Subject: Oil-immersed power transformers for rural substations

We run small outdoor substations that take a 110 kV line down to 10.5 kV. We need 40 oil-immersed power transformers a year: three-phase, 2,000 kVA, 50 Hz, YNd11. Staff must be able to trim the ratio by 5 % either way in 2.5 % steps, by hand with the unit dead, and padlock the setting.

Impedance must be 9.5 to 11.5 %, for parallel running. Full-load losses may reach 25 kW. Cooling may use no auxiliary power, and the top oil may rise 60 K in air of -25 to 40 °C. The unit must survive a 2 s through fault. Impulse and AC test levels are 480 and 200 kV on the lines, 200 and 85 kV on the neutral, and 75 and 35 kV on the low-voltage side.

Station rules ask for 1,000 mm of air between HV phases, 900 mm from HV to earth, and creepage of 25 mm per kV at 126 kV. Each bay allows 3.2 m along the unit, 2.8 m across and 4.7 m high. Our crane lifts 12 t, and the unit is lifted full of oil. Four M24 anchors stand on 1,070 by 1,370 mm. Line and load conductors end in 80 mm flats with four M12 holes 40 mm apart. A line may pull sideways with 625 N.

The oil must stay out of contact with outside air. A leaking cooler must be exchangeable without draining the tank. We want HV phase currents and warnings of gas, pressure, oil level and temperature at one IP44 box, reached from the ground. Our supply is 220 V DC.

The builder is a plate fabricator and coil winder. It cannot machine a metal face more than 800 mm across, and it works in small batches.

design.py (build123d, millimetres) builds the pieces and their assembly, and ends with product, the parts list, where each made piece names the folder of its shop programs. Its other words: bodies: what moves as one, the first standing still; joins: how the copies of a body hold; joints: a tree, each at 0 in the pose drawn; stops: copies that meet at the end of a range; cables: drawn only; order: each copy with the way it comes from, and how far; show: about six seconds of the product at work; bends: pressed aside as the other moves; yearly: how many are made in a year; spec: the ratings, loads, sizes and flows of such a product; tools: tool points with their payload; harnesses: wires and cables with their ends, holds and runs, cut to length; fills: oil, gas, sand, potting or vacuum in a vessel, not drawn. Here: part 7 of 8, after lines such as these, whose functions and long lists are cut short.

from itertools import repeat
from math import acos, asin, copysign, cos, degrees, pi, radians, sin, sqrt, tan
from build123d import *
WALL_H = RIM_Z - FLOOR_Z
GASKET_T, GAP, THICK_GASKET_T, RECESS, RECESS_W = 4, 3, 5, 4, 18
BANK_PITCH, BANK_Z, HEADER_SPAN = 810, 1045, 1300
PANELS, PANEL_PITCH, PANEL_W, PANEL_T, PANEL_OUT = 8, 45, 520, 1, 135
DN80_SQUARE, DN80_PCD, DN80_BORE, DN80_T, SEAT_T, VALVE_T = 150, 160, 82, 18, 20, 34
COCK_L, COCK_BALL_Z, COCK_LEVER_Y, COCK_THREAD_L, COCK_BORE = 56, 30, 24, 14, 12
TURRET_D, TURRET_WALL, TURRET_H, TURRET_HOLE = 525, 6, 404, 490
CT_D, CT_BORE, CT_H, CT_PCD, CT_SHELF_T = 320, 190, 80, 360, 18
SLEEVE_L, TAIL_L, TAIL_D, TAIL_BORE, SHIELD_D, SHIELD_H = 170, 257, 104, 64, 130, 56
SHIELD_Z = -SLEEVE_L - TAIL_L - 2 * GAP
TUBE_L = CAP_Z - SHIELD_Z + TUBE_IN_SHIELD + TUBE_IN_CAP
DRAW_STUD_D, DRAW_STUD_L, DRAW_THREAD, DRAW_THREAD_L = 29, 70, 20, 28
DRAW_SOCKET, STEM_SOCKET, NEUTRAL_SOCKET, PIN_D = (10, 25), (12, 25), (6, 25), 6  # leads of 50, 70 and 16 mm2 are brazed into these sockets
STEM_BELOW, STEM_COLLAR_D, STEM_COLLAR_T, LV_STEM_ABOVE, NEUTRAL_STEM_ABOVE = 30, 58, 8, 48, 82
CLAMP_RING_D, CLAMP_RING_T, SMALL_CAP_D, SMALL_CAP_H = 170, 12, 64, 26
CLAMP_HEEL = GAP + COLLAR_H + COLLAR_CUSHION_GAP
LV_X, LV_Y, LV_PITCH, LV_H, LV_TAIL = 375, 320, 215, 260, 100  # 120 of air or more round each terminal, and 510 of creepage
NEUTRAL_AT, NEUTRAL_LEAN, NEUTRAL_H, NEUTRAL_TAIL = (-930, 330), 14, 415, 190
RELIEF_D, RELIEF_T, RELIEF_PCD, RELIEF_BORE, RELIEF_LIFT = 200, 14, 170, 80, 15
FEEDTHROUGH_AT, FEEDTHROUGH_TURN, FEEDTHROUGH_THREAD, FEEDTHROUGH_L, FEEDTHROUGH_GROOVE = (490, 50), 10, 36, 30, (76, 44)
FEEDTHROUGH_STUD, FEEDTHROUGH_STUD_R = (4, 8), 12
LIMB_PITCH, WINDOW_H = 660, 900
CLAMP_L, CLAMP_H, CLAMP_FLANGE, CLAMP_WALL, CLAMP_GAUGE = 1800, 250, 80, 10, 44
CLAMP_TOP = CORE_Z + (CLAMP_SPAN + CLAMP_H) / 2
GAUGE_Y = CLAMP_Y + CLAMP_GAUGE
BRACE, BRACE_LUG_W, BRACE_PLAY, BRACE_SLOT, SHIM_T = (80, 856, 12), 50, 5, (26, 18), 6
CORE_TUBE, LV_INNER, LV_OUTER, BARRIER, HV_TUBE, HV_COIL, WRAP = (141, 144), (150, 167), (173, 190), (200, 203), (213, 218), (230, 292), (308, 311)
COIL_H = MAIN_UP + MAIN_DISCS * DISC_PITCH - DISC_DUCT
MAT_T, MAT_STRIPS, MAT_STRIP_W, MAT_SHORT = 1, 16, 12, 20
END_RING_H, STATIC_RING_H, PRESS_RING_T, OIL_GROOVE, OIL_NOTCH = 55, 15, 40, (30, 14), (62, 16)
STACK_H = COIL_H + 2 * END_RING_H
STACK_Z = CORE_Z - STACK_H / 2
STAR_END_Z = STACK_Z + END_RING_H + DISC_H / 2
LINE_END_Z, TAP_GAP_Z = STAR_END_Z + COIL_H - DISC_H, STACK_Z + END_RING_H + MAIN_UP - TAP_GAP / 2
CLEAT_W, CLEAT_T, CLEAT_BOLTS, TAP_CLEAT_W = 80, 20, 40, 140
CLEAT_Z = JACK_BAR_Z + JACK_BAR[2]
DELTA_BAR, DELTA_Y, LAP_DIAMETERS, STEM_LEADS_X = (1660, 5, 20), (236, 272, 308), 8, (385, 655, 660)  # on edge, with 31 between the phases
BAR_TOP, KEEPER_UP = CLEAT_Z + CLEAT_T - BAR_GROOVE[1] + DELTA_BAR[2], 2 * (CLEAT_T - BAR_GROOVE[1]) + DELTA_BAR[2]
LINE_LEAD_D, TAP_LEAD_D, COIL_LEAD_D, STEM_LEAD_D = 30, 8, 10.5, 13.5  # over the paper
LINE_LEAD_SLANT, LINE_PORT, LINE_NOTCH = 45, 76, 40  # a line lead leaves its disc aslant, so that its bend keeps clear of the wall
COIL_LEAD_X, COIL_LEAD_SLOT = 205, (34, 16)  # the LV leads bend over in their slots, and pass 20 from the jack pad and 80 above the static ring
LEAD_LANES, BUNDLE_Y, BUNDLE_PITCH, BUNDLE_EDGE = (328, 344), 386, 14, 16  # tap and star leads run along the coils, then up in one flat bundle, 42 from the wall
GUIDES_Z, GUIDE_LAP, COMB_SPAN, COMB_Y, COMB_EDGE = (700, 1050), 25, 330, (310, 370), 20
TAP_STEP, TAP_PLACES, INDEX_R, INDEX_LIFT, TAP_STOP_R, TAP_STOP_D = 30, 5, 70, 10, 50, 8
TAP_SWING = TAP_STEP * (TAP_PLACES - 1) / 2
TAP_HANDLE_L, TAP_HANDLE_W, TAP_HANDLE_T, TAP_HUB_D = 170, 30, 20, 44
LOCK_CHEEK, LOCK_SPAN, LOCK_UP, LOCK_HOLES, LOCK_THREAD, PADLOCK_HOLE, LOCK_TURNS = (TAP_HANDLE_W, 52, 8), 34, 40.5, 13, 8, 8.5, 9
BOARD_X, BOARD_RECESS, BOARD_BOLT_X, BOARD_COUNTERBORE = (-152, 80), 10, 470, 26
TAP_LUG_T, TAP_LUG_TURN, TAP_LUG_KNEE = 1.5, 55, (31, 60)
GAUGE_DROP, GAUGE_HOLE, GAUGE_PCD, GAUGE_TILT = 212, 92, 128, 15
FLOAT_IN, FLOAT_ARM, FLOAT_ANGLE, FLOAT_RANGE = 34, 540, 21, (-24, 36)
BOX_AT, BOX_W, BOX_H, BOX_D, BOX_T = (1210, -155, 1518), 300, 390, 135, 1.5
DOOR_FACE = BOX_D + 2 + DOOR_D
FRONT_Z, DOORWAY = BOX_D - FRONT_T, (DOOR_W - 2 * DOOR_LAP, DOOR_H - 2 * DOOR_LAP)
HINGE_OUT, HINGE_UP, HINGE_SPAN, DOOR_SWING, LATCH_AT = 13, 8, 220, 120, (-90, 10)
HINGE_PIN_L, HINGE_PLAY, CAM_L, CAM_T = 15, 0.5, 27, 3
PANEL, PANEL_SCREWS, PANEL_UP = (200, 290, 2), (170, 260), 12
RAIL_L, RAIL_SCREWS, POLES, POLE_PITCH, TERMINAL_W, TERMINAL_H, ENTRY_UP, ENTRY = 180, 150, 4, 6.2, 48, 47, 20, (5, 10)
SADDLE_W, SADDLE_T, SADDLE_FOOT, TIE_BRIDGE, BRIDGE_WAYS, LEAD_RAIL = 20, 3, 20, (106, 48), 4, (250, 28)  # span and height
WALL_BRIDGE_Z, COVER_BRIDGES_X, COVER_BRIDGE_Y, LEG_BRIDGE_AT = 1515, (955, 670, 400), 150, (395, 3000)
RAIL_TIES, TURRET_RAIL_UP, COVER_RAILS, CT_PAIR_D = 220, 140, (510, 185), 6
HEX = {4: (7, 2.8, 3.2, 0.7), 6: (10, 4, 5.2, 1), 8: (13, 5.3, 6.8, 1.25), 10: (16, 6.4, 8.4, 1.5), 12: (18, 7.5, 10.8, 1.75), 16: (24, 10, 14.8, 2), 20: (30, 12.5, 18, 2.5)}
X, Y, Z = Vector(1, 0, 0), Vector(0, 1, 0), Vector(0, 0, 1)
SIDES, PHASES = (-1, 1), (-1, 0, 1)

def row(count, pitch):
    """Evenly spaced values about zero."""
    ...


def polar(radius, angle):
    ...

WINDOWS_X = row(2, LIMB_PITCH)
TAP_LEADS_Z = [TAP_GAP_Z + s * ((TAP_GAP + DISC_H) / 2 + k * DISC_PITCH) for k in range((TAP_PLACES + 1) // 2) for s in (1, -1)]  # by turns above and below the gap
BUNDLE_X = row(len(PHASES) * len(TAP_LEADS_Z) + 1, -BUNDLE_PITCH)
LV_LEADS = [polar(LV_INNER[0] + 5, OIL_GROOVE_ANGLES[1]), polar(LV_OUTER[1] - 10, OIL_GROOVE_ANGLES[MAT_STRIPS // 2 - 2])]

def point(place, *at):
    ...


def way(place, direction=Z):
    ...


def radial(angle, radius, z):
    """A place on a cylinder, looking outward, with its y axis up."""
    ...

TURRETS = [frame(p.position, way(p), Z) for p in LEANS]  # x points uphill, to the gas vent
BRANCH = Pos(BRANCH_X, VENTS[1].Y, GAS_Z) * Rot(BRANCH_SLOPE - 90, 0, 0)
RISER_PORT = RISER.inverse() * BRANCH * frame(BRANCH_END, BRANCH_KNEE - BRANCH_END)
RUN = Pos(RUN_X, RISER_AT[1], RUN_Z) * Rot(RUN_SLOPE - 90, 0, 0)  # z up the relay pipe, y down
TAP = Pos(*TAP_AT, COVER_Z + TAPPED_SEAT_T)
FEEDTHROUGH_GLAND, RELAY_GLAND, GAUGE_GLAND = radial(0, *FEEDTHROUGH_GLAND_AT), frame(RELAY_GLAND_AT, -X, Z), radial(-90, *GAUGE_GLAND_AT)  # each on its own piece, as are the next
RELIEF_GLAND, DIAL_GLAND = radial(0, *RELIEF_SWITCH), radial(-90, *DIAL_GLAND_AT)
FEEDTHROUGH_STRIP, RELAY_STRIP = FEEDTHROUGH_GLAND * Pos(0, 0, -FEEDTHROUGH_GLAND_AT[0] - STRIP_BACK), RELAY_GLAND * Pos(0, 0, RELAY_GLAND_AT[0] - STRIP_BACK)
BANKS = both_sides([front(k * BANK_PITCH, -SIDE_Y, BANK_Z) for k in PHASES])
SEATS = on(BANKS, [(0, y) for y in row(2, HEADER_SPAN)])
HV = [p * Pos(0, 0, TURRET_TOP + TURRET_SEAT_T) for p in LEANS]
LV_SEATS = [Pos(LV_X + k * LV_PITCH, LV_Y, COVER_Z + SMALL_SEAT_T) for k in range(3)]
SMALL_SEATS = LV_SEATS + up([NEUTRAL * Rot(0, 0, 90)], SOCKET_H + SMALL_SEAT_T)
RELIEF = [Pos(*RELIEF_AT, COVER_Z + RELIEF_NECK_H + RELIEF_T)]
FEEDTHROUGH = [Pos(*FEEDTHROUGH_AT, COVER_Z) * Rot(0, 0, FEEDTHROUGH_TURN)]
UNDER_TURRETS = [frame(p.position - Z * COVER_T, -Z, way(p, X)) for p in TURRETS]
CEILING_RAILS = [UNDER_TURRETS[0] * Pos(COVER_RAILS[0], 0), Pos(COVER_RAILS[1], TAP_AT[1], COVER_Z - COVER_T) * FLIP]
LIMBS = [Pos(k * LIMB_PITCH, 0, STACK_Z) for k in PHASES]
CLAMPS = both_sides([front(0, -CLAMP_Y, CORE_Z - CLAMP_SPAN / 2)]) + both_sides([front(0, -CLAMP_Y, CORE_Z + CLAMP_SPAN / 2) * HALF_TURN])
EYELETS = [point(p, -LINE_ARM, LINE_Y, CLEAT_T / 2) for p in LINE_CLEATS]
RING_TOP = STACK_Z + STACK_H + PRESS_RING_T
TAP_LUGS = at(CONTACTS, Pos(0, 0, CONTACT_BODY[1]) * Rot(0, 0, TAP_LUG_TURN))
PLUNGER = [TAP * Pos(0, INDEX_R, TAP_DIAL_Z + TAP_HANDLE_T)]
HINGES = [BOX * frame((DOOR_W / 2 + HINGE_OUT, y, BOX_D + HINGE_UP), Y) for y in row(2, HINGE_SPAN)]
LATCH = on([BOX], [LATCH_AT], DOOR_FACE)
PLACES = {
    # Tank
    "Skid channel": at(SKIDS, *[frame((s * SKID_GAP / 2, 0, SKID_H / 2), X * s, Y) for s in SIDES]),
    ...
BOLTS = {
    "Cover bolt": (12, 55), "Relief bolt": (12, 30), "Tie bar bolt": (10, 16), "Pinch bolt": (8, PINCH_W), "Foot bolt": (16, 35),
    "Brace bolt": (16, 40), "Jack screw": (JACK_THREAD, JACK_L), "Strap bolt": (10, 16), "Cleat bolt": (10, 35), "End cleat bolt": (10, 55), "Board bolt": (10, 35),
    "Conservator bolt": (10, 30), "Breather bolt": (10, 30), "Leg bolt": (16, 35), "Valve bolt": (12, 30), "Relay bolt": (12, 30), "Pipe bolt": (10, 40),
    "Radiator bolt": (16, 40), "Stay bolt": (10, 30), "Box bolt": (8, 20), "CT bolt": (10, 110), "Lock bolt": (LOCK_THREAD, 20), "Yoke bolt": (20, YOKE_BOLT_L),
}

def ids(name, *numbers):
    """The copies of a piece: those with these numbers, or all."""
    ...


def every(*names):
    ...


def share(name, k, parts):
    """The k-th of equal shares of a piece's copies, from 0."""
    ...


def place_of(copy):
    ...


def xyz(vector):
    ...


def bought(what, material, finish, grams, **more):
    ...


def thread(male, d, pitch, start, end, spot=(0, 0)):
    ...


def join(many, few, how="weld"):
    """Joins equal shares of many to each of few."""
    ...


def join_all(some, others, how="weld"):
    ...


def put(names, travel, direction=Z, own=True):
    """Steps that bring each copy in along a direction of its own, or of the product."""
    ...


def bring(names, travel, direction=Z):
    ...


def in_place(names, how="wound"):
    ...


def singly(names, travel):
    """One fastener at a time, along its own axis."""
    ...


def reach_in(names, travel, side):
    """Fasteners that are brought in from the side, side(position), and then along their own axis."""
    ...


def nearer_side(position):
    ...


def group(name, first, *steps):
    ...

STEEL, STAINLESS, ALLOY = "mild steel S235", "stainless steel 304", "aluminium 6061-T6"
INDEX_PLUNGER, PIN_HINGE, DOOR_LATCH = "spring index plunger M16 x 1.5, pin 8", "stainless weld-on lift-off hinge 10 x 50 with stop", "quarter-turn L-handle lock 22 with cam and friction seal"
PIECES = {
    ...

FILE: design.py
    "Plunger body": bought(INDEX_PLUNGER, STAINLESS, "stainless steel", 40, threads=thread(True, 16, 1.5, 0, 2 - TAP_HANDLE_T)),
    "Plunger pin": bought(INDEX_PLUNGER, STAINLESS, "black plastic", 30),
    "Fixed knuckle": bought(f"{PIN_HINGE}, pin half", STAINLESS, "stainless steel", 22),
    "Door knuckle": bought(f"{PIN_HINGE}, socket half", STAINLESS, "stainless steel", 14),
    "Upper fixed knuckle": bought(f"{PIN_HINGE}, other hand, pin half", STAINLESS, "stainless steel", 22),
    "Upper door knuckle": bought(f"{PIN_HINGE}, other hand, socket half", STAINLESS, "stainless steel", 14),
    "Latch housing": bought(DOOR_LATCH, "zinc", "chrome", 80, threads=thread(True, 22, 1.5, 0, -11)),
    "Latch handle": bought(DOOR_LATCH, "zinc", "chrome", 130, threads=thread(False, 5, 0.8, FRONT_Z - DOOR_FACE - CAM_T, FRONT_Z - DOOR_FACE + 9)),
    "Latch cam": bought(DOOR_LATCH, STEEL, "zinc steel", 15),
    "Latch nut": bought("lock nut M22 x 1.5", STEEL, "zinc steel", 10, threads=thread(False, 22, 1.5, 0, 5)),
    "Panel standoff": bought("weld standoff M5 x 12", STAINLESS, "stainless steel", 6, threads=thread(False, 5, 0.8, 0, PANEL_UP)),
    "Louvre screen": bought("stainless insect screen 92 x 138, mesh 0.8", STAINLESS, "stainless steel", 9),
    "Terminal rail": bought("DIN rail 35 x 7.5, 180 long", "galvanised steel DX51D", "zinc steel", 60),
    "Terminal block": bought("clip-on terminal block, four poles of 4 mm2, 800 V 32 A", "PA6", "grey plastic", 36),
    "CT terminal block": bought("clip-on shorting terminal block, four poles of 4 mm2, the fourth earthed on the rail, 500 V 32 A", "PA6", "grey plastic", 55),
    "Earth terminal": bought("clip-on earth terminal block, one pole of 4 mm2", "PA6", "#7fb539 plastic", 13),
    "End clamp": bought("clip-on end clamp for DIN rail", "PA6", "dark grey plastic", 7),
    "Cable gland": bought("conduit gland M25 x 1.5, with seal and strain relief for cables of 7 to 10", "PA6", "black plastic", 22, threads=thread(True, 25, 1.5, 0, -10)),
    "Gland nut": bought("gland lock nut M25 x 1.5", "PA6", "black plastic", 3, threads=thread(False, 25, 1.5, 0, 5)),
    "Blanking plug": bought("blanking plug M25 x 1.5", "PA6", "black plastic", 8, threads=thread(True, 25, 1.5, 0, -10)),
    "Cable tie": bought("stainless cable tie 4.6 x 0.3 x 250", STAINLESS, "stainless steel", 2.7, flexible=True),
    "Conduit tie": bought("cable tie 4.8 x 1.3 x 300, UV black", "PA6", "black plastic", 2, flexible=True),
}

SIDE_WALLS, END_WALLS = ids("Side wall"), every("Box end wall", "Drain end wall")
TURRET_SHELLS = ["Outer turret-1", "Middle turret-1", "Outer turret-2"]
VENT_STUBS = ["Outer vent stub-1", "Middle vent stub-1", "Outer vent stub-2"]
CORE_LIMBS = ["Outer limb-1", "Middle limb-1", "Outer limb-2"]
TERMINAL_BLOCKS = every("CT terminal block", "Terminal block")
COIL_LAYERS = ("Core cylinder", "Core duct mat", "Inner LV winding", "LV duct mat", "Outer LV winding", "Inner gap mat", "Barrier cylinder", "Outer gap mat")

JOINS = [
    # Tank: arc welds, oil-tight on floor, walls, rim and seats, stitched on the gasket stops
    *join(ids("Skid channel") + ids("Skid tie") + SIDE_WALLS + END_WALLS + every("Locating pin", "Floor gusset"), ["Tank floor-1"]),
    *[j for k in range(2) for name in ("Skid top plate", "Skid foot plate") for j in join_all(share(name, k, 2), share("Skid channel", k, 2))],
    *join_all(ids("Skid tie"), ids("Skid channel", 2, 3)),
    *join_all(END_WALLS, SIDE_WALLS),
    *[j for name in ("Long rim bar", "Upright rib", "Floor gusset", "Middle belt rib", "Outer belt rib", "Lug rib", "Radiator seat", "Brace lug") for j in join(ids(name), SIDE_WALLS)],
    *join(ids("Short rim bar"), END_WALLS), *join(ids("Earth tab"), END_WALLS), *join_all(ids("Short rim bar"), ids("Long rim bar")),
    *join(ids("Long gasket stop"), ids("Long rim bar")), *join(ids("Short gasket stop"), ids("Short rim bar")),
    *join(ids("Lug rib"), ids("Long rim bar")), *join(ids("Lug rib"), ids("Outer belt rib")[1::2]), *join(ids("Lifting lug"), ids("Lug rib")), *join(ids("Radiator valve"), ids("Radiator seat")),
    *join_all(["Box end wall-1"], ["End belt rib-1", *every("Slotted belt rib", "Instrument bracket", "Cable stay", "Conduit stay", "Upright foot"), *ids("Earthing boss")[:-1]]),
    *join([*ids("End belt rib", 2, 3), "Service valve-1", "Threaded boss-4"], ["Drain end wall-1"]),
    *join(ids("Earthing boss")[-1:], ["Skid channel-3"]), *join(ids("Upright foot"), ids("Box upright")),
    *join_all(ids("Bracket cheek"), ["Side wall-2", "Long rim bar-2"]), *join(ids("Bracket cheek"), ids("Bracket plate")),
    *join(ids("Tie bridge"), ["Box end wall-1", *["Cover-1"] * len(COVER_BRIDGES_X), "Leg flange-3"]),
    # Cover: arc welds and drawn-arc studs
    *join([*TURRET_SHELLS, *every("Cover eye", "Neutral socket", "Relief neck", "Thermometer pocket", "Tap seat", "Oil stub", "Bushing seat")], ["Cover-1"]),
    *join(ids("Turret top"), TURRET_SHELLS), *join(ids("Turret seat"), ids("Turret top")), *join(VENT_STUBS, ids("Turret top")),
    *join(ids("Turret stud"), ids("Turret seat")), *join(ids("Lead rail"), [*TURRET_SHELLS, "Cover-1", "Cover-1"]),
    *join(["Neutral seat-1"], ["Neutral socket-1"]), *join(ids("Collar stud"), every("Bushing seat", "Neutral seat")), *join(["Relief flange-1"], ["Relief neck-1"]),
    # Radiators: halves seam welded in pairs and spot welded along their flutes, then arc welded to the headers
    *join(ids("Panel half")[::2], ids("Panel half")[1::2]),
    *[j for k in range(len(BANKS)) for j in join_all(share("Panel half", k, len(BANKS)), share("Header", k, len(BANKS)))],
    *[j for k in range(len(BANKS)) for edge in (0, 1) for j in join_all(share("Panel half", k, len(BANKS))[1 - edge::2], share("Edge rod", 2 * k + edge, 2 * len(BANKS)))],
    *[j for name in ("Header cap", "Header flange", "Header lug", "Header tab", "Plug boss") for j in join(ids(name), ids("Header"))],
    # Conservator and pipes: arc welds and drawn-arc studs
    *join([*every("Conservator end", "Conservator flange", "Air neck", "Leg web", "Down pipe"), *ids("Conservator eye", 1, 2), *ids("Threaded boss", 1, 2, 3)], ["Conservator shell-1"]),
    *join(ids("Leg flange"), ids("Leg web")), *join(ids("Conservator eye", 3, 4), ids("Leg web")), *join(ids("Leg web"), ids("Leg plate")), *join(ids("Leg flange"), ids("Leg plate")),
    *join(ids("Oil flange"), [*ids("Oil stub"), "Outlet pipe-1", "Riser-1", "Spool pipe-1", "Elbow-2", "Spool pipe-1"]),
    *join(["Service valve-2", "Equaliser boss-1"], ["Conservator end-1", "Upper air pipe-1"]),
    *join(ids("Pipe flange"), ["Gas main-1", "Gas drop-1", "Gas main-1", "Gas bend-1", "Upper air pipe-1", "Lower air pipe-1", *VENT_STUBS, "Gas branch-1", "Lower air pipe-1"]),
    *join(["Neck flange-1", "Neck lid-1", "Outlet pipe-1", "Air pipe stay-1"], ["Air neck-1", "Upper air pipe-1", "Down pipe-1", "Lower air pipe-1"]),
    *join(["Gas bend-1", "Elbow-1", "Relay pipe-1", "Elbow-2"], ["Riser-1", "Riser-1", "Elbow-1", "Relay pipe-1"]),
    *join(["Gas drop-1", "Gas branch-1"], ["Gas main-1"]), *join(every("Chart plate", "Gauge stud"), ["Conservator cover-1"]),
    # Terminal box: TIG and spot welds
    *join(every("Box front", "Box floor", "Box roof", "Roof gable", "Box strap", "Panel standoff"), ["Box body-1"]), *join(ids("Roof gable"), ["Box roof-1"]),
    *join(ids("Earth stud"), every("Box floor", "Box door")), *join(ids("Cable tie"), ["Riser-1", "Riser-1", "Relay pipe-1"], "tie"), *join(ids("Conduit tie"), ids("Conduit stay"), "tie"),
    *join(every("Rain lip", "Fixed knuckle", "Upper fixed knuckle"), ["Box front-1"]), *join(every("Door knuckle", "Upper door knuckle"), ["Box door-1"]), *join(["Door seal-1"], ["Box door-1"], "glue"),
    *join(ids("Louvre screen"), ["Box body-1"], "glue"), *join(every("CT terminal block", "Terminal block", "Earth terminal", "End clamp"), ["Terminal rail-1"], "clamp"),
    *join_all(CORE_LIMBS, ids("Yoke"), "glue"), *join(ids("Tie plate liner"), ids("Tie plate"), "glue"),
    *join(ids("Tie plate pin"), ids("Yoke clamp"), "press"), *join(ids("Clamp packing"), ids("Yoke clamp"), "glue"), *join(ids("Yoke pad"), every("Core foot", "Top brace"), "glue"),
    *[j for k in range(2) for j in join_all(share("Yoke band", k, 2), share("Yoke clamp", k, 2), "glue")],  # the tape's resin cures on the clamps
    *join(ids("Jack bar"), ids("Yoke clamp", 3, 4)), *join(ids("Clamp doubler"), ids("Yoke clamp")), *join(ids("Coil block"), ids("Pressure ring")[::2], "glue"),
    *[j for inner, outer in zip(COIL_LAYERS, COIL_LAYERS[1:]) for j in join(ids(outer), ids(inner), "glue")], *join(ids("Core wedge"), ids("Core cylinder"), "glue"),
    *join(ids("Winding cylinder"), ids("Pressure ring")[::2], "glue"), *join(ids("HV winding"), ids("HV star winding"), "glue"),
    *join(ids("Star end ring"), ids("HV star winding"), "glue"), *join(ids("Static ring"), ids("HV winding"), "glue"), *join(ids("Angle ring"), ids("Static ring"), "glue"),
    *join(ids("LV end ring")[::2], ids("LV packing ring"), "glue"), *join(ids("LV packing ring"), ids("Outer LV winding"), "glue"),
    *join(ids("LV end ring")[1::2], ids("Outer LV winding"), "glue"), *join(ids("HV end ring"), ids("Angle ring"), "glue"),
    *join(ids("LV end ring"), ids("Pressure ring"), "glue"), *join(ids("Star end ring"), ids("Pressure ring")[::2], "glue"), *join(ids("HV end ring"), ids("Pressure ring")[1::2], "glue"),
    *join(ids("Coil wrap"), ids("Pressure ring")[::2], "glue"), *join(ids("Wrap band"), ids("Coil wrap"), "glue"), *join(ids("Lead guide"), ["Phase barrier-1"], "glue"),
    *join(ids("Lead comb"), ["Lead guide-1"], "glue"),
    *join(ids("Stem collar"), every("LV stem", "Neutral stem"), "solder"), *join(ids("Draw pin"), ids("Draw stud"), "press"),
    *join(ids("Condenser core"), ids("Central tube"), "glue"),  # wound onto the tube
    *join(ids("Porcelain stop ring"), ids("HV porcelain"), "glue"), *[j for name in ("Tail stop ring", "End stop ring") for j in join(ids(name), ids("Tail porcelain"), "glue")],
    *join(every("HV terminal", "LV terminal"), every("Terminal cap", "LV stem"), "clamp"), *join(ids("Bridge pin"), ["Tap shaft-1"], "press"),
    *join(ids("Cross pin"), ["Tap spindle-1"], "press"), *join(ids("Tap stop pin"), ["Tap head-1"], "press"), *join(ids("Lock cheek"), ["Tap handle-1"]),
    *join(every("Drum board", "Tap contact"), ["Tap drum-1"], "glue"), *join(["Shaft collar-1"], ["Tap shaft-1"], "glue"),  # hot-cured epoxy
]

# Each valve: its name, body, moving part, the height of its spindle, and the range that is left as it is drawn
VALVES = (
    [(f"radiator valve {k}", f"Radiator valve-{k}", f"Radiator valve disc-{k}", VALVE_T / 2, [0, 90]) for k in range(1, len(SEATS) + 1)]
    + [(name, f"Oil valve-{k}", f"Oil valve disc-{k}", VALVE_T / 2, [0, 90]) for k, name in enumerate(("riser valve", "conservator valve"), 1)]
    + [(name, f"Service valve-{k}", f"Service valve disc-{k}", VALVE_T / 2, [-90, 0]) for k, name in enumerate(("drain valve", "fill valve"), 1)]
    + [(name, f"Cock-{k}", f"Cock ball-{k}", COCK_BALL_Z, [0, 90]) for k, name in enumerate(("sample cock", "sump cock", "equalising cock"), 1)]
)

BODIES = {
    "tank": ["Tank floor-1"],
    "tap rotor": every("Tap spindle", "Spindle seal", "Tap shaft", "Shaft collar", "Cross pin", "Contact bridge", "Bridge spring", "Bridge pin", "Tap handle", "Lock cheek", "Plunger body"),
    "lock": ["Lock bolt-1"],
    "plunger": ["Plunger pin-1"],
    "door": every("Box door", "Door seal", "Door knuckle", "Upper door knuckle", "Latch housing", "Latch nut") + ["Earth stud-2", "Earth washer-2", "Earth nut-2"],
    "handle": every("Latch handle", "Latch cam", "Cam screw"),
    "relief disc": ["Relief disc-1"],
    "float": ["Level float-1"],
    **{f"{name} spindle": [moving] for name, _, moving, _, _ in VALVES},
}

UNLOCKED = 360 * LOCK_TURNS  # the lock bolt then clears the plunger's knob

JOINTS = [
    {"name": "tap changer", "type": "hinge", "on": "tank", "moves": "tap rotor", "at": xyz(TAP.position), "axis": [0, 0, 1], "range": [-TAP_SWING, TAP_SWING],
     "after": {"lock bolt": UNLOCKED, "index plunger": INDEX_LIFT}, "holds_by": ["Plunger pin-1", "Tap head-1"]},
    {"name": "index plunger", "type": "slide", "on": "tap rotor", "moves": "plunger", "at": xyz(PLUNGER[0].position), "axis": [0, 0, 1], "range": [0, INDEX_LIFT],
     "after": {"lock bolt": UNLOCKED}, "holds_by": "hand"},  # its own spring sends it home
    {"name": "lock bolt", "type": "screw", "on": "tap rotor", "moves": "lock", "at": xyz(place_of("Lock bolt-1").position), "axis": [0, 1, 0], "pitch": HEX[LOCK_THREAD][3],
     "range": [0, 360 * BOLTS["Lock bolt"][1] / HEX[LOCK_THREAD][3]], "comes_out": True},
    {"name": "box door", "type": "hinge", "on": "tank", "moves": "door", "at": xyz(HINGES[0].position), "axis": [0, 0, 1], "range": [0, DOOR_SWING],
     "after": {"door handle": 90}, "holds_by": ["Latch cam-1", "Box front-1"]},
    {"name": "door handle", "type": "hinge", "on": "door", "moves": "handle", "at": xyz(LATCH[0].position), "axis": [1, 0, 0], "range": [0, 90], "holds_by": ["Latch handle-1", "Latch housing-1"]},
    {"name": "relief valve", "type": "slide", "on": "tank", "moves": "relief disc", "at": xyz(RELIEF[0].position), "axis": [0, 0, 1], "range": [0, RELIEF_LIFT],
     "holds_by": "load"},  # the oil lifts it against its own spring
    {"name": "oil level", "type": "hinge", "on": "tank", "moves": "float", "at": xyz(place_of("Level float-1").position), "axis": [0, 1, 0], "range": FLOAT_RANGE, "holds_by": "load"},
    *[{"name": name, "type": "hinge", "on": "tank", "moves": f"{name} spindle", "at": xyz(point(place_of(body), 0, 0, height)), "axis": xyz(way(place_of(body), -Y)), "range": ends, "holds_by": [moving, body]}
      for name, body, moving, height, ends in VALVES],
]

STOPS = [
    *[{"joint": "tap changer", "at": s * TAP_SWING, "between": ["Tap handle-1", pin]} for s, pin in zip(SIDES, ids("Tap stop pin"))],
    *[{"joint": "index plunger", "at": end, "between": ["Plunger pin-1", "Plunger body-1"]} for end in (0, INDEX_LIFT)],
    {"joint": "box door", "at": DOOR_SWING, "between": ["Door knuckle-1", "Fixed knuckle-1"]},
    *[{"joint": "door handle", "at": end, "between": ["Latch handle-1", "Latch housing-1"]} for end in (0, 90)],
    *[{"joint": "relief valve", "at": end, "between": ["Relief disc-1", "Relief valve-1"]} for end in (0, RELIEF_LIFT)],
    *[{"joint": "oil level", "at": end, "between": ["Level float-1", "Level gauge-1"]} for end in FLOAT_RANGE],
    *[{"joint": name, "at": end, "between": [moving, body]} for name, body, moving, _, ends in VALVES for end in ends],
]


def tank_steps():
    steps = [{"put": ["Tank floor-1"]}] + bring(ids("Skid channel"), 150, -Z) + put(ids("Skid tie"), 600)
    steps += put(ids("Skid top plate"), 30) + put(ids("Skid foot plate"), 30, -Z) + put(ids("Locating pin"), 70)
    steps += put(SIDE_WALLS, 60) + put(["Box end wall-1"], 60) + put(["Drain end wall-1"], 60, -Z) + bring(ids("Floor gusset"), WALL_H + 20) + bring(ids("Brace lug"), 300)
    for name in ("Long rim bar", "Short rim bar", "Long gasket stop", "Short gasket stop", "Radiator seat", "Instrument bracket", "Cable stay", "Earthing boss"):
        steps += put(ids(name), 120)
    steps += put(ids("Upright rib"), 120, X) + put(every("Middle belt rib", "Outer belt rib"), 120, -Y)
    steps += put(every("End belt rib", "Slotted belt rib", "Earth tab", "Lug rib", "Bracket cheek"), 120, X) + put(ids("Lifting lug"), 60, X) + put(ids("Bracket plate"), 40)
    steps += bring(every("Upright foot", "Conduit stay") + ["Tie bridge-1"], 120, X) + bring(ids("Box upright"), 120, X)
    steps += [step for _, body, moving, _, _ in VALVES[:len(SEATS)] for step in put([body, moving], 120)]
    return steps + put(["Service valve-1", "Service valve disc-1"], 120) + put(["Threaded boss-4"], 120)


def coil_steps(k):
    """The LV and HV coils are wound apart, nested and wrapped."""
    def own(name):
        return share(name, k, 3)

    def both_ends(name):
        return put(own(name)[:1], 70, -Z) + put(own(name)[1:], 70)

    steps = group(f"HV coil {k + 1}", own("Winding cylinder"), in_place(own("HV star winding") + own("HV winding")),
                  put(own("Star end ring"), 70, -Z), *[put(own(name), 70) for name in ("Static ring", "Angle ring", "HV end ring")])
    return steps + group(f"coil {k + 1}", own("Core cylinder"), *[in_place(own(layer)) for layer in COIL_LAYERS[1:]], put(own("LV packing ring"), 110, -Z), both_ends("LV end ring"),
                         bring([f"@HV coil {k + 1}"], STACK_H + 20), in_place(own("Coil wrap") + own("Wrap band")))


def clamp_steps(k):
    steps = bring(share("Clamp doubler", k, 4), 90, way(CLAMPS[k])) + (put(ids("Jack bar", k - 1), 80, Y) if k > 1 else [])
    steps += put(share("Clamp packing", k, 4), 30, -Z)
    if k == 3:
        steps += put(every("Tap lead cleat", "Bar cleat"), 100, Y) + put(ids("Cleat bolt")[:4], 50)
        steps += put(ids("Delta bar"), 250) + reach_in(ids("Bar keeper"), -20, lambda position: Y * 250)
        steps += put(every("End cleat bolt", "Keeper bolt"), 60) + put(ids("Keeper nut"), 20)
    return group(f"clamp {k + 1}", ids("Yoke clamp", k + 1), steps)

def selector_steps():
    """The changer's drum and rotor go on the active part, where the leads are bolted on and the ratio is tried before drying."""
    steps = group("tap rotor", ["Tap shaft-1"], put(ids("Bridge spring"), 40), put(ids("Contact bridge"), 30, Y), put(ids("Bridge pin"), 50))
    return steps + group("tap selector", ["Tap drum-1"], put(ids("Tap contact"), 26, -Z), put(["Drum board-1"], 20, -Z), bring(["@tap rotor"], 250), put(["Shaft collar-1"], 20, -Z))


def active_part_steps():
    def clamp_yoke(k):
        steps = [{"put": [f"@clamp {2 * k + n}"], "path": [[0, 0, CLAMP_WALL + 2], [0, 260 * s, 0]]} for n, s in enumerate(SIDES, 1)]
        if k:
            steps += put(["Core earth strap-1"], 140)  # while the sheets are still loose
        return steps + put(share("Yoke bolt", k, 2), 420) + put(share("Yoke nut", k, 2), 80) + put(share("Tie plate pin", k, 2), 100) + in_place(share("Yoke band", k, 2))

    guide = group("lower guide", ["Lead guide-1"], bring(ids("Lead comb"), 70, -Y))
    past_leads = {"put": ["Brace shim-2"], "path": [[0, -150, 0], [BRACE[0] + 7, 0, 0], [0, 0, 400]]}  # down beside the brace, and along under it
    shims = [*bring(["Brace shim-1"], 100, X), past_leads, *bring(share("Brace shim", 1, 2), 100, -X)]
    return [step for k in range(3) for step in coil_steps(k)] + [step for k in range(4) for step in clamp_steps(k)] + selector_steps() + guide + group(
        "active part", ["Yoke-1"], bring(CORE_LIMBS, 300), put(ids("Tie plate liner"), 30), put(ids("Tie plate"), 30), clamp_yoke(0),
        put(ids("Yoke pad", 1, 2), 100, -Y), put(ids("Core foot"), 50, -Z), reach_in(ids("Foot bolt"), 50, nearer_side), put(ids("Coil block"), 40),
        bring(ids("Pressure ring")[::2], 1200), bring(["@coil 1"], 1200), bring(["@coil 2"], 1200), bring(["@coil 3"], 1200),
        put(ids("Pressure ring")[1::2], 350), put(ids("Core wedge"), 1200), put(ids("Jack pad"), 300), bring(every("Phase barrier", "Lead barrier"), 1200),
        bring(["Yoke-2"], 300), clamp_yoke(1),
        reach_in(ids("Jack nut"), 45, nearer_side), reach_in(ids("Jack screw"), 85, nearer_side), bring(ids("Line cleat"), 30), put(ids("Cleat bolt")[4:], 50),
        put(ids("Yoke pad", 3, 4), 100, -Y), put(ids("Top brace"), 30), put(share("Brace bolt", 0, 2), 50), reach_in(ids("Brace nut"), 30, nearer_side),
        put(["Strap bolt-1"], 40), bring(["@lower guide"], 70, Y), put(["Lead guide-2"], 70, Y),
        bring(["@tap selector"], 50), put(ids("Board bolt"), 50), put(ids("Contact nut"), 25),
    ) + bring(["@active part"], 1800) + shims + put(share("Brace bolt", 1, 2), 300)


def cover_steps():
    """The current transformers are wired to their feedthrough before the cover goes on."""
    steps = group(
        "cover", ["Cover-1"], put(ids("Tie bridge", 2, 3, 4), 60), bring(TURRET_SHELLS + every("Cover eye", "Neutral socket", "Relief neck", "Thermometer pocket") + ["Oil stub-1"], 150),
        put(every("Turret top", "Bushing seat", "Neutral seat", "Tap seat", "Relief flange") + ["Oil flange-1"], 40), put(ids("Turret seat"), 40),
        put(every("Turret stud", "Collar stud"), 60), put(VENT_STUBS, 60), put(ids("Pipe flange", 7, 8, 9), 40),
        reach_in(ids("Lead rail", 1, 2, 3), 150, lambda position: Z * -500), put(ids("Lead rail", 4, 5), 40),
        put(ids("Current transformer"), 520, -Z), put(ids("CT shelf"), 450, -Z), put(ids("CT bolt"), 550), put(["Feedthrough gasket-1"], 20), put(["CT feedthrough-1"], 160))
    steps += put(["Cover gasket-1"], 80) + bring(["@cover"], 200) + put(ids("Earth link"), 80, Y)
    return steps + reach_in(ids("Cover bolt"), 100, nearer_side) + reach_in(ids("Cover nut"), 20, nearer_side) + put(["Thermometer bulb-1"], 160)


def relief_steps():
    return put(["Relief gasket-1"], 20) + put(["Relief valve-1", "Relief disc-1"], 40) + put(ids("Relief bolt"), 160)


def tap_head_steps():
    """The head is plugged into the drum on the middle tap once the cover is on, and is drawn off before the cover is lifted."""
    steps = group("tap spindle", ["Tap spindle-1"], put(["Cross pin-1"], 50), put(["Spindle seal-1"], 90), put(["Spindle seal-2"], 60))
    steps += group("tap handle", ["Tap handle-1"], bring(ids("Lock cheek"), 20))
    steps += group("tap head", ["Tap head-1"], bring(["@tap spindle"], 130, -Z), bring(["@tap handle"], 30), put(["Cross pin-2"], 120), put(ids("Tap stop pin"), 30),
                   put(["Plunger body-1", "Plunger pin-1"], 90), put(["Lock bolt-1"], 30))
    return steps + put(["Tap gasket-1"], 50) + bring(["@tap head"], 100) + put(ids("Tap bolt"), 40)


def small_bushing_steps(k):
    kind, number, name = ("LV", k + 1, f"LV bushing {k + 1}") if k < 3 else ("Neutral", 1, "neutral bushing")
    steps = group(f"stem {k + 1}", ids(f"{kind} stem", number), put(ids("Stem collar", k + 1), 50, -Z), put(ids("Stem cushion", k + 1), 750))
    steps += group(f"stem cap {k + 1}", ids("Stem cap", k + 1), put(ids("Stem seal", k + 1), 30, -Z), put(ids("Vent screw", k + 1), 20))
    steps += group(name, ids(f"{kind} porcelain", number), in_place(ids("Collar cushion", k + 1), "opened"), bring([f"@stem {k + 1}"], 750, -way(SMALL_SEATS[k])),
                   put(ids("Stem gasket", k + 1), 130), bring([f"@stem cap {k + 1}"], 130, way(SMALL_SEATS[k])), put(ids("Stem nut", k + 1), 100), put(share("Collar clamp", k, 4), 120, Y))
    middle = point(SMALL_SEATS[k], 0, 0, CLAMP_HEEL + CLAMP_RING_T)
    steps += put(ids("Collar gasket", k + 1), 60) + bring([f"@{name}"], 280, way(SMALL_SEATS[k]))
    return steps + reach_in(share("Collar nut", k, 4), 16, lambda position: (position - middle).normalized() * (22 if k < 3 else 42))


def hv_bushing_steps(k):
    def fit(name, travel, direction=Z):
        return put(share(name, k, 3), travel, direction)

    seals, stops, name = share("Porcelain gasket", k, 3), share("Porcelain stop ring", k, 3), f"HV bushing {k + 1}"
    steps = group(f"condenser {k + 1}", ids("Central tube", k + 1), fit("Condenser core", TUBE_L), fit("Nose seal", 15, -Z))
    steps += group(f"porcelain {k + 1}", ids("HV porcelain", k + 1), put(stops[:1], 20, -Z), put(stops[1:], 20))
    steps += group(f"tail {k + 1}", ids("Tail porcelain", k + 1), fit("End stop ring", 20, -Z), fit("Tail stop ring", 20))
    steps += group(f"lid {k + 1}", ids("Head lid", k + 1), fit("Lid seal", 20, -Z))
    steps += group(
        name, ids("Bushing flange", k + 1), fit("Eye bolt", 30), fit("Bleed screw", 30),
        put(seals[:1], 20, -Z), bring([f"@tail {k + 1}"], 20, -way(HV[k])), fit("End gasket", 20, -Z), fit("End shield", 20, -Z), bring([f"@condenser {k + 1}"], 620, way(HV[k])),
        put(seals[1:2], 1460), bring([f"@porcelain {k + 1}"], 1460, way(HV[k])), put(seals[2:], 300), fit("Bushing head", 300), fit("Head spring", 280), fit("Spring plate", 280), fit("Tube nut", 180),
        fit("Window gasket", 20), fit("Oil window", 20), fit("Window bezel", 20), fit("Bezel screw", 20), fit("Test tap seal", 20), fit("Test tap", 30),
        bring([f"@lid {k + 1}"], 100, way(HV[k])), fit("Neck seal", 70), fit("Lid nut", 70), fit("Filler plug", 30),
        fit("Draw stud", TUBE_L + 100, -Z), fit("Draw pin", 150), fit("Cap gasket", 90), fit("Terminal cap", 90))
    return steps + fit("Turret gasket", 60) + bring([f"@{name}"], 650, way(HV[k])) + singly(share("Turret nut", k, 3), 40)


def radiator_steps(k):
    def own(name):
        return share(name, k, len(BANKS))

    steps, halves = [], own("Panel half")
    for n in range(PANELS):
        steps += group(f"panel {k + 1}.{n + 1}", [halves[2 * n]], put([halves[2 * n + 1]], 20))
    steps += group(
        f"radiator {k + 1}", own("Header")[:1], *[bring([f"@panel {k + 1}.{n + 1}"], 60) for n in range(PANELS)], bring(own("Header")[1:], 60),
        put(own("Header cap"), 20), put(own("Header flange"), 30, -Z), put(own("Header lug") + own("Header tab"), 40, Y), put(own("Plug boss"), 30),
        put(own("Edge rod"), 20, X), put(own("Header plug"), 30))
    behind = [bolt for bolt in own("Radiator bolt") if abs(place_of(bolt).position.Z - BANK_Z) < HEADER_SPAN / 2]  # the panels hide these
    steps += bring([f"@radiator {k + 1}"], 800, way(BANKS[k])) + singly([bolt for bolt in own("Radiator bolt") if bolt not in behind], 44)
    return steps + reach_in(behind, 44, lambda p: X * copysign(PANEL_W / 2, p.X - BANKS[k].position.X) + Z * (BANK_Z - p.Z))


def oil_valve_steps(k, direction=Z):
    return put(ids("Oil gasket", 2 * k - 1), 20) + put([f"Oil valve-{k}", f"Oil valve disc-{k}"], 40, direction) + put(ids("Oil gasket", 2 * k), 20)


def conservator_steps():
    steps = group(
        "conservator", ["Conservator shell-1"], put(["Conservator end-1"], 20, -Z), put(["Conservator flange-1"], 30), bring(["Air neck-1"], 60),
        put(ids("Threaded boss", 1, 2, 3), 40), put(["Neck flange-1"], 30), bring(["Down pipe-1"], 60, -Z), put(["Outlet pipe-1"], 80), put(["Oil flange-2"], 30),
        put(["Service valve-2", "Service valve disc-2"], 60),
        bring(ids("Leg web"), 80, -Z), bring(ids("Leg flange", 1, 3), 60, -Y), bring(ids("Leg flange", 2, 4), 60, Y), bring(ids("Leg plate"), 30, -Z), put(["Tie bridge-5"], 40),
        put(ids("Conservator eye"), 60, Y), in_place(["Air cell-1"], "opened"), put(["Conservator gasket-1"], 20), bring(["@end cover"], 30, X), put(["Gauge gasket-1"], 20),
        [{"put": every("Level gauge", "Level float", "Gauge bezel", "Gauge pointer"), "path": [[20, 0, 0], xyz(way(place_of("Level float-1"), -Z) * 650)]}], singly(ids("Gauge nut"), 20),
        bring(["@upper air pipe"], 1200), put(ids("Conservator bolt"), 45), put(["Vent plug-1"], 30), put(["Cock-2", "Cock ball-2"], 30), put(["Cock-3", "Cock ball-3"], 30))
    pipes = group("upper air pipe", ["Upper air pipe-1"], put(["Neck lid-1"], 30, -Z), put(["Pipe flange-5", "Equaliser boss-1"], 30))
    pipes += group("lower air pipe", ["Lower air pipe-1"], put(ids("Pipe flange", 6, 11), 30), put(["Air pipe stay-1"], 30, -Z))
    return pipes + group("end cover", ["Conservator cover-1"], put(every("Chart plate", "Gauge stud"), 20)) + steps + bring(["@conservator"], 2400) + put(ids("Leg bolt"), 52)


def pipework_steps():
    steps = group("spool", ["Spool pipe-1"], put(ids("Oil flange", 4, 6), 30, -Z))
    steps += group("riser", ["Riser-1"], put(["Oil flange-3"], 30, -Z), put(["Elbow-1"], 30), bring(["Relay pipe-1"], 30, X), put(["Elbow-2"], 30), put(["Oil flange-5"], 30, -Z),
                   bring(["Gas bend-1"], 30, way(RISER_PORT)), put(["Pipe flange-4"], 30))
    steps += group("gas main", ["Gas main-1"], put(["Gas drop-1"], 30, -Z), put(["Gas branch-1"], 30), put(ids("Pipe flange", 1, 2, 3), 30), put(["Pipe flange-10"], 30))
    steps += group("gas relay", every("Gas relay", "Relay floats"), put(ids("Oil gasket", 5, 6), 20))
    steps += put(ids("Pipe gasket", 1, 2, 3), 20) + bring(["@gas main"], 1800) + put(["Pipe gasket-4"], 20)
    steps += oil_valve_steps(1) + bring(["@riser"], 300, way(BRANCH, Z * 0.15 - Y).normalized()) + oil_valve_steps(2) + bring(["@spool"], 60, -way(RUN)) + bring(["@gas relay"], 150, -X)
    steps += put(ids("Oil gasket", 7, 8), 20) + put(ids("Blank flange"), 30) + put(["Cock-1", "Cock ball-1"], 30)
    steps += put(ids("Valve bolt"), 33) + put(ids("Relay bolt"), 50)
    steps += put(["Pipe gasket-5"], 20, -Z) + bring(["@lower air pipe"], 60, -Z) + put(["Pipe gasket-6"], 20, -Z) + put(every("Breather", "Gel glass", "Oil cup"), 30, -Z)
    return steps + singly(every("Pipe bolt", "Breather bolt", "Stay bolt"), 45) + singly(ids("Pipe nut"), 18) + put(["Stay nut-1"], 150)


def box_steps():
    """The earth nuts, the relay's lid and the feedthrough's cap go on once their wires are in."""
    def earth(k):
        return [step for name in ("Earth stud", "Earth washer") for step in put(ids(name, k), BOX_H + 40)]

    terminals = [copy for pair in zip(ids("Earth terminal"), TERMINAL_BLOCKS) for copy in pair]
    steps = group("terminal plate", ["Mounting plate-1"], put(["Terminal rail-1"], 20), put(ids("Rail screw"), 20),
                  *[put([copy], RAIL_L + 20, X) for copy in ["End clamp-1", *terminals[::-1], "End clamp-2"]])
    steps += group("door", ["Box door-1"], put(every("Door knuckle", "Upper door knuckle"), 20, X), earth(2), put(["Door seal-1"], 30),
                   put(["Latch housing-1", "Latch handle-1"], 30), put(["Latch nut-1"], 30), put(["Latch cam-1"], 20, -Z), put(["Cam screw-1"], 20))
    steps += group("terminal box", ["Box body-1"], put(ids("Panel standoff"), 150), bring(ids("Louvre screen"), 150, X), put(ids("Box strap"), 20, -Z), put(["Box front-1"], 20),
                   put(["Rain lip-1"], 20), put(ids("Fixed knuckle"), 20, -Y), put(["Box floor-1"], 20), earth(1),
                   put(["Box roof-1"], 60, Y), put(["Roof gable-1"], 20), put(["Roof gable-2"], 20, -Z), put(every("Cable gland", "Blanking plug"), 20),
                   reach_in(ids("Gland nut"), 60, lambda position: Vector(200, BOX_AT[1] - position.Y, 0)), bring(["@terminal plate"], 150, X), put(ids("Plate screw"), 150))
    steps += bring(["@terminal box"], 100, X) + put(ids("Box bolt"), 30) + reach_in(ids("Box nut"), 40, lambda position: Z * copysign(60, BOX_AT[2] - position.Z))
    steps += [{"put": ["@door"], "path": [[0, 0, HINGE_PIN_L + 1], [0, 7.5, 0], [18, 0, 0], [0, 0, -HINGE_PIN_L], [80, 0, 0]]}]
    steps += [{"put": ["Upper fixed knuckle-1"], "path": [[0, 0, HINGE_PIN_L + 1], [40, 0, 0]]}]  # welded on once the door hangs
    steps += put(every("Dial thermometer", "Dial bezel", "Dial pointer"), 100) + put(ids("Dial screw"), 100) + in_place(every("Cable tie", "Conduit tie"), "tied")
    return steps + put(every("Earth nut", "Relay lid", "Feedthrough cap"), 30)


ORDER = [
    *tank_steps(), *active_part_steps(), *cover_steps(), *relief_steps(), *tap_head_steps(), *singly(ids("Pocket vent screw"), 20),
    *[step for k in range(4) for step in small_bushing_steps(k)], *put(["Stem nut-5"], 80), *put(["Stem nut-6"], 60),
    *[step for k in range(3) for step in hv_bushing_steps(k)], *put(every("HV terminal", "LV terminal"), 60), *put(ids("Pinch bolt"), 30),
    *put(ids("Radiator gasket"), 60), *[step for k in range(len(BANKS)) for step in radiator_steps(k)],
    *put(ids("Radiator tie bar"), 2000, X), *put(ids("Tie bar bolt"), 30),
    *conservator_steps(), *pipework_steps(), *box_steps(),
]


# Wiring. A stop is an end or a hold with its name; a run is a list of stops, with the points between them that the fitter leads it by

LINE_AMPS, LOAD_AMPS, COIL_AMPS, CONTROL_AMPS = 10.5, 110, 63.5, 1
DRAW_ROPE, TAP_ROPE, COIL_ROPE, STEM_ROPE = (f"{size} mm2 brown flex" for size in (50, 16, 35, 70))  # copper rope in crepe paper
DRESSED, CONDUIT = {"dressed": True}, {"cover": "conduit 13"}
PHASE_NAMES, CORE_COLOURS = "ABC", ("brown", "black", "grey", "blue")

# The free lengths from stop to stop
LENGTHS = {
    "CT cable": (56, 20, 150, 620, 268, 672, 422, 24, 40),
    "Relay cable": (56, 57, 20, 160, 675, 268, 672, 285, 270, 925, 240, 400, 560, 41, 39),
    "Gauge cable": (56, 57, 20, 138, 725, 268, 672, 285, 270, 925, 240, 378, 560, 710),
    "Relief cable": (57, 57, 20, 150, 760, 268, 634),
    "Thermometer cable": (56, 57, 20, 127, 275, 625, 314),
    "Rail bond": (72, 120),
    "Door bond": (225,),
    **{f"Line lead {name}": (2060,) for name in PHASE_NAMES},
}


def end(name, copy, by, spot, out, **more):
    return {"end": name, "on": copy, "by": by, "at": xyz(spot), "out": xyz(out), **more}


def in_line(name, by, spot, along):
    """A splice, or the place where a jacket is stripped."""
    return {"end": name, "by": by, "at": xyz(spot), "along": xyz(along)}


def hold(name, spot, along, **how):
    return {"hold": name, **how, "at": xyz(spot), "along": xyz(along)}


def harness(name, after, *runs, **conductors):
    """Each run is given with its words, such as its cover. A dressed run is as long as its way."""
    whole, lengths = {"name": name, "after": after, "ends": {}, "holds": {}, "runs": [], **conductors}, iter(LENGTHS.get(name, ()))
    for words, *stops in runs:
        via, free = [], repeat(0) if "dressed" in words else lengths
        for stop in stops:
            if isinstance(stop, dict):
                kind = "end" if "end" in stop else "hold"
                whole[f"{kind}s"][stop[kind]] = {key: value for key, value in stop.items() if key != kind}
                via += [stop[kind]] if stop is stops[-1] else [stop[kind], next(free)]
            else:
                via.append(xyz(stop))
        whole["runs"].append({"via": via, **words})
    return whole


def swept(*poles):
    """The points of a wide bend, as it is made over a former."""
    return [Bezier(*poles) @ (n / 5) for n in range(1, 5)]


def line_lead(k):
    """Brazed to the top disc and to the draw stud. It is bent first, and then taped thickly from the wrap's port to the bushing's shield"""
    limb, eyelet, axis, net, winding = PHASES[k] * LIMB_PITCH, EYELETS[k], way(HV[k]), PHASE_NAMES[k], f"HV winding-{k + 1}"
    side, shield = copysign(1, eyelet.X - limb), point(HV[k], 0, 0, SHIELD_Z - SHIELD_H)
    start, out = Vector(limb - side * 10, -HV_COIL[1], LINE_END_Z), Vector(polar(1, side * LINE_LEAD_SLANT - 90))
    port, mouth = hold("port", start + out * 21, out), hold("shield", shield, axis)
    clear, knee = start + out * (eyelet.Y - start.Y) / out.Y, Vector(eyelet.X, eyelet.Y, LINE_END_Z)
    return harness(
        f"Line lead {net}", "Strap bolt-1", [DRESSED, end("coil", winding, "weld", start, out, after=winding), port],
        [{"cover": f"brown sleeve {LINE_LEAD_D - 1}", **DRESSED}, port, clear, *swept(clear, knee, knee + Z * 150),
         hold("cleat", eyelet, Z, by=f"Line cleat-{k + 1}"), *swept(eyelet, eyelet + Z * 150, shield - axis * 130, shield), mouth],
        [{}, mouth, end("stud", f"Draw stud-{k + 1}", "weld", point(PLACES["Draw stud"][k], 0, 0, DRAW_SOCKET[1] - DRAW_STUD_L), -axis)],
        wires=[[net, "coil.1", "stud.1", DRAW_ROPE, LINE_AMPS]])


def disc_end(name, copy, k, lane, z):
    """A lead that is brazed to a disc at the rear of coil k, goes out through the wrap to its lane, and from the far coil through the barrier."""
    x = PHASES[k] * LIMB_PITCH
    return [end(name, copy, "weld", (x, HV_COIL[1], z), Y, after=copy), (x, lane, z)] + [hold("barrier", (WINDOWS_X[1], lane, z), -X, by="Lead barrier-1")] * (k == 2)


def in_comb(number, lane, z):
    side = SIDES[number - 1]
    return hold(f"comb {number}", (WINDOWS_X[0] + side * COMB_SPAN / 2, lane, z), X * -side, by=f"Lead comb-{number}")


def up_bundle(x):
    """The holds of one place in the flat bundle, as far as its cleat."""
    boards = zip(("lower guide", "upper guide", "cleat"), every("Lead guide", "Tap lead cleat"), (*GUIDES_Z, CLEAT_Z + CLEAT_T / 2))
    return [hold(name, (x, BUNDLE_Y, z), Z, by=copy) for name, copy, z in boards]


def tap_lead(k, n):
    """From tap n of phase k to its stud. It is threaded through the boards, and then gets its lug"""
    x, lane, z, number = WINDOWS_X[0] + BUNDLE_X[3 * n + 2 - k], LEAD_LANES[k == 2], TAP_LEADS_Z[n], (2 - k) * len(TAP_LEADS_Z) + n
    lug, net, winding = TAP_LUGS[number], f"{PHASE_NAMES[k]}{n + 2}", ("HV winding", "HV star winding")[n % 2]
    knee, outside = point(lug, 0, TAP_LUG_KNEE[0], TAP_LEAD_D / 2), point(lug, 0, *TAP_LUG_KNEE)
    return harness(
        f"Tap lead {net}", "Board bolt-2",
        [DRESSED, *disc_end("coil", f"{winding}-{k + 1}", k, lane, z), in_comb(2 if k else 1, lane, z), (x, lane, z), (x, BUNDLE_Y, z), *up_bundle(x),
         hold("board", (x, BUNDLE_Y, CLAMP_TOP + (CLEAT_T + BOARD_RECESS) / 2), Z, by="Drum board-1"), (x, BUNDLE_Y, outside.Z), outside, knee,
         end("stud", f"Tap contact-{number + 1}", "ring M6", lug.position, way(lug, Y), row=xyz(way(lug)), fitted_in_place=True)],
        wires=[[net, "coil.1", "stud.1", TAP_ROPE, LINE_AMPS]])


def star_point():
    """The three bottom discs are joined in two crimped and papered sleeves, and one lead goes on to the neutral stem"""
    x, lane, z, eyelet, seat = WINDOWS_X[0] + BUNDLE_X[-1], LEAD_LANES[0], STAR_END_Z, EYELETS[3] - X * (LINE_LEAD_D - TAP_LEAD_D) / 2, SMALL_SEATS[3]
    a, b, c = (disc_end(name, f"HV star winding-{k + 1}", k, lane, z) for k, name in enumerate(PHASE_NAMES))
    tee, star = in_line("tee", "splice", (-80, lane, z), -X), in_line("star", "splice", (x, BUNDLE_Y, z + 80), Z)
    foot = point(seat, 0, 0, GAP - NEUTRAL_TAIL - STEM_BELOW)
    return harness(
        "Star point", "Board bolt-2",
        [DRESSED, *c, tee], [DRESSED, *b, tee], [DRESSED, tee, in_comb(2, lane, z), (x + TAP_LEAD_D / 2, lane, z), (x + TAP_LEAD_D / 2, BUNDLE_Y, z), star],
        [DRESSED, *a, in_comb(1, lane, z), (x - TAP_LEAD_D / 2, lane, z), (x - TAP_LEAD_D / 2, BUNDLE_Y, z), star],
        [DRESSED, star, *up_bundle(x), (x, BUNDLE_Y, CLEAT_Z + 45), eyelet - Z * 50, hold("arm", eyelet, Z, by="tape", on="Line cleat-4"), eyelet + Z * 60, foot - way(seat) * 30,
         end("stem", "Neutral stem-1", "weld", foot, -way(seat))],
        wires=[["N", f"{one}.1", f"{other}.1", TAP_ROPE, LINE_AMPS] for one, other in (("C", "tee"), ("B", "tee"), ("tee", "star"), ("A", "star"), ("star", "stem"))])


def bar_lap(k, x, diameter, out):
    """A lead's end that is brazed along the rear face of delta bar k, and the point at which it can turn away."""
    spot = Vector(x, DELTA_Y[k] + (DELTA_BAR[1] + diameter) / 2, BAR_TOP - DELTA_BAR[2] / 2)
    return [end("bar", f"Delta bar-{k + 1}", "weld", spot - out * LAP_DIAMETERS * diameter - Y * diameter / 2, out + Y * 0.3), spot]


def coil_lead(k, n):
    """The start (n = 0) or finish of an LV coil is brazed on as it is wound; it rises through the pressure ring and lies on it past the jack pad"""
    limb, bar, outward, winding = PHASES[k] * LIMB_PITCH, (k - n) % 3, X * -SIDES[n], f"{('Inner', 'Outer')[n]} LV winding-{k + 1}"
    top, x, z = Vector(limb, 0, STACK_Z + STACK_H - END_RING_H) + Vector(LV_LEADS[n]), limb + outward.X * COIL_LEAD_X, RING_TOP + COIL_LEAD_D / 2
    lap, turn = bar_lap(bar, x, COIL_LEAD_D, outward)
    return harness(
        f"LV {('start', 'finish')[n]} {PHASE_NAMES[k]}", f"Pressure ring-{2 * k + 2}",
        [DRESSED, end("coil", winding, "weld", top, Z, after=winding), (top.X, top.Y, z), (x, top.Y, z),
         hold("ring", (x, GAUGE_Y, z), Y, by="tape", on=f"Pressure ring-{2 * k + 2}"), (x, turn.Y, z), turn, lap],
        wires=[[PHASE_NAMES[bar].lower(), "coil.1", "bar.1", COIL_ROPE, COIL_AMPS]])


def layer_link(k):
    """The winding's own strip crosses the middle duct from the inner to the outer LV winding"""
    inner, outer = (point(LIMBS[k], 0, r, END_RING_H + COIL_H - MAT_SHORT / 2) for r in (LV_INNER[1], LV_OUTER[0]))
    return harness(
        f"LV crossover {PHASE_NAMES[k]}", f"Outer LV winding-{k + 1}",
        [DRESSED, end("inner", f"Inner LV winding-{k + 1}", "lead", inner, Y), end("outer", f"Outer LV winding-{k + 1}", "lead", outer, -Y)],
        wires=[[f"LV middle {PHASE_NAMES[k]}", "inner.1", "outer.1", "23 mm2 brown", COIL_AMPS]])


def stem_lead(k):
    """From a delta bar, past the top brace, into the socket of its stem; its bends let the stem be drawn up"""
    foot, net = point(LV_SEATS[k], 0, 0, GAP - LV_TAIL - STEM_BELOW), PHASE_NAMES[k].lower()
    lap, turn = bar_lap(k, STEM_LEADS_X[k], STEM_LEAD_D, X if k else -X)
    return harness(
        f"Stem lead {net}", "Strap bolt-1", [DRESSED, lap, turn, (turn.X, turn.Y, CLAMP_TOP + 20), foot - Z * 40, end("stem", f"LV stem-{k + 1}", "weld", foot + Z * STEM_SOCKET[1], -Z)],
        wires=[[net, "bar.1", "stem.1", STEM_ROPE, LOAD_AMPS]])


def ct_tails(k):
    """A current transformer's tails, in a glass sleeve, go to the feedthrough without a joint; their ties are of ETFE, for the hot oil"""
    def ties(number, side=0):
        rail = place_of(f"Lead rail-{number}")
        return [hold(f"rail {number}{letter}", point(rail, x + 2 * side, side, LEAD_RAIL[1] + CT_PAIR_D / 2), way(rail, X), tie=f"Lead rail-{number}") for letter, x in zip("ab", row(2, RAIL_TIES))]

    turret, below, name = TURRETS[k], UNDER_TURRETS[k] * Pos(TURRET_HOLE / 2 - 15, 0, LEAD_RAIL[1] + CT_PAIR_D / 2), PHASE_NAMES[k]
    studs = FEEDTHROUGH[0] * radial((180, 60, -60)[k], FEEDTHROUGH_STUD_R * cos(radians(30)), -FEEDTHROUGH_L)
    onward = ([below.position, *ties(4), point(CEILING_RAILS[0], 260, 0, LEAD_RAIL[1]), *ties(5, 4)],
              [point(below, 0, 0, 20), point(below, 45, 0, 20), *ties(5, -4), point(CEILING_RAILS[1], 280, -4, LEAD_RAIL[1] + CT_PAIR_D / 2)], [below.position])[k]
    return harness(
        f"CT tails {name}", "CT feedthrough-1",
        [{"cover": "white sleeve", **DRESSED}, end("ct", f"Current transformer-{k + 1}", "lead", point(turret, CT_D / 2, 0, TURRET_H - CT_H / 2), way(turret, X), row=xyz(way(turret, Y)), pitch=3),
         point(turret, TURRET_D / 2 - TURRET_WALL - LEAD_RAIL[1] - CT_PAIR_D / 2, 0, TURRET_H - CT_H / 2), *ties(k + 1), *onward, point(studs, 0, -3, 45),
         end("studs", "CT feedthrough-1", "ring M4", studs.position, way(studs), row=[0, 0, -1], pins={str(n): xyz(point(studs, x, 0, 0)) for n, x in enumerate(row(2, FEEDTHROUGH_STUD_R), 1)})],
        wires=[[f"CT {name}", "ct.1", "studs.1", f"2.5 mm2 {CORE_COLOURS[k]} PTFE", CONTROL_AMPS], ["CT N", "ct.2", "studs.2", f"2.5 mm2 {CORE_COLOURS[3]} PTFE", CONTROL_AMPS]])


# Each conduit: its name, the unit and its gland, the unit's own terminals unless it comes with its cable, the cable, and the nets on the box's terminals from the left
CIRCUITS = [
    ("CT cable", "CT feedthrough-1", FEEDTHROUGH_GLAND, FEEDTHROUGH_STRIP, "4x2.5", ["CT A", "CT B", "CT C", "CT N"]),
    ("Relay cable", "Gas relay-1", RELAY_GLAND, RELAY_STRIP, "5x1.5", ["Gas alarm 13", "Gas alarm 14", "Gas trip 23", "Gas trip 24"]),
    ("Gauge cable", "Level gauge-1", Rot(GAUGE_TILT, 0, 0) * GAUGE_GLAND, None, "5x1.5", ["Oil low 13", "Oil low 14", "Oil high 23", "Oil high 24"]),
    ("Relief cable", "Relief valve-1", RELIEF_GLAND, None, "3x1.5", ["Relief trip 13", "Relief trip 14"]),
    ("Thermometer cable", "Dial thermometer-1", DIAL_GLAND, None, "5x1.5", ["Heat alarm 13", "Heat alarm 14", "Heat trip 23", "Heat trip 24"]),
]
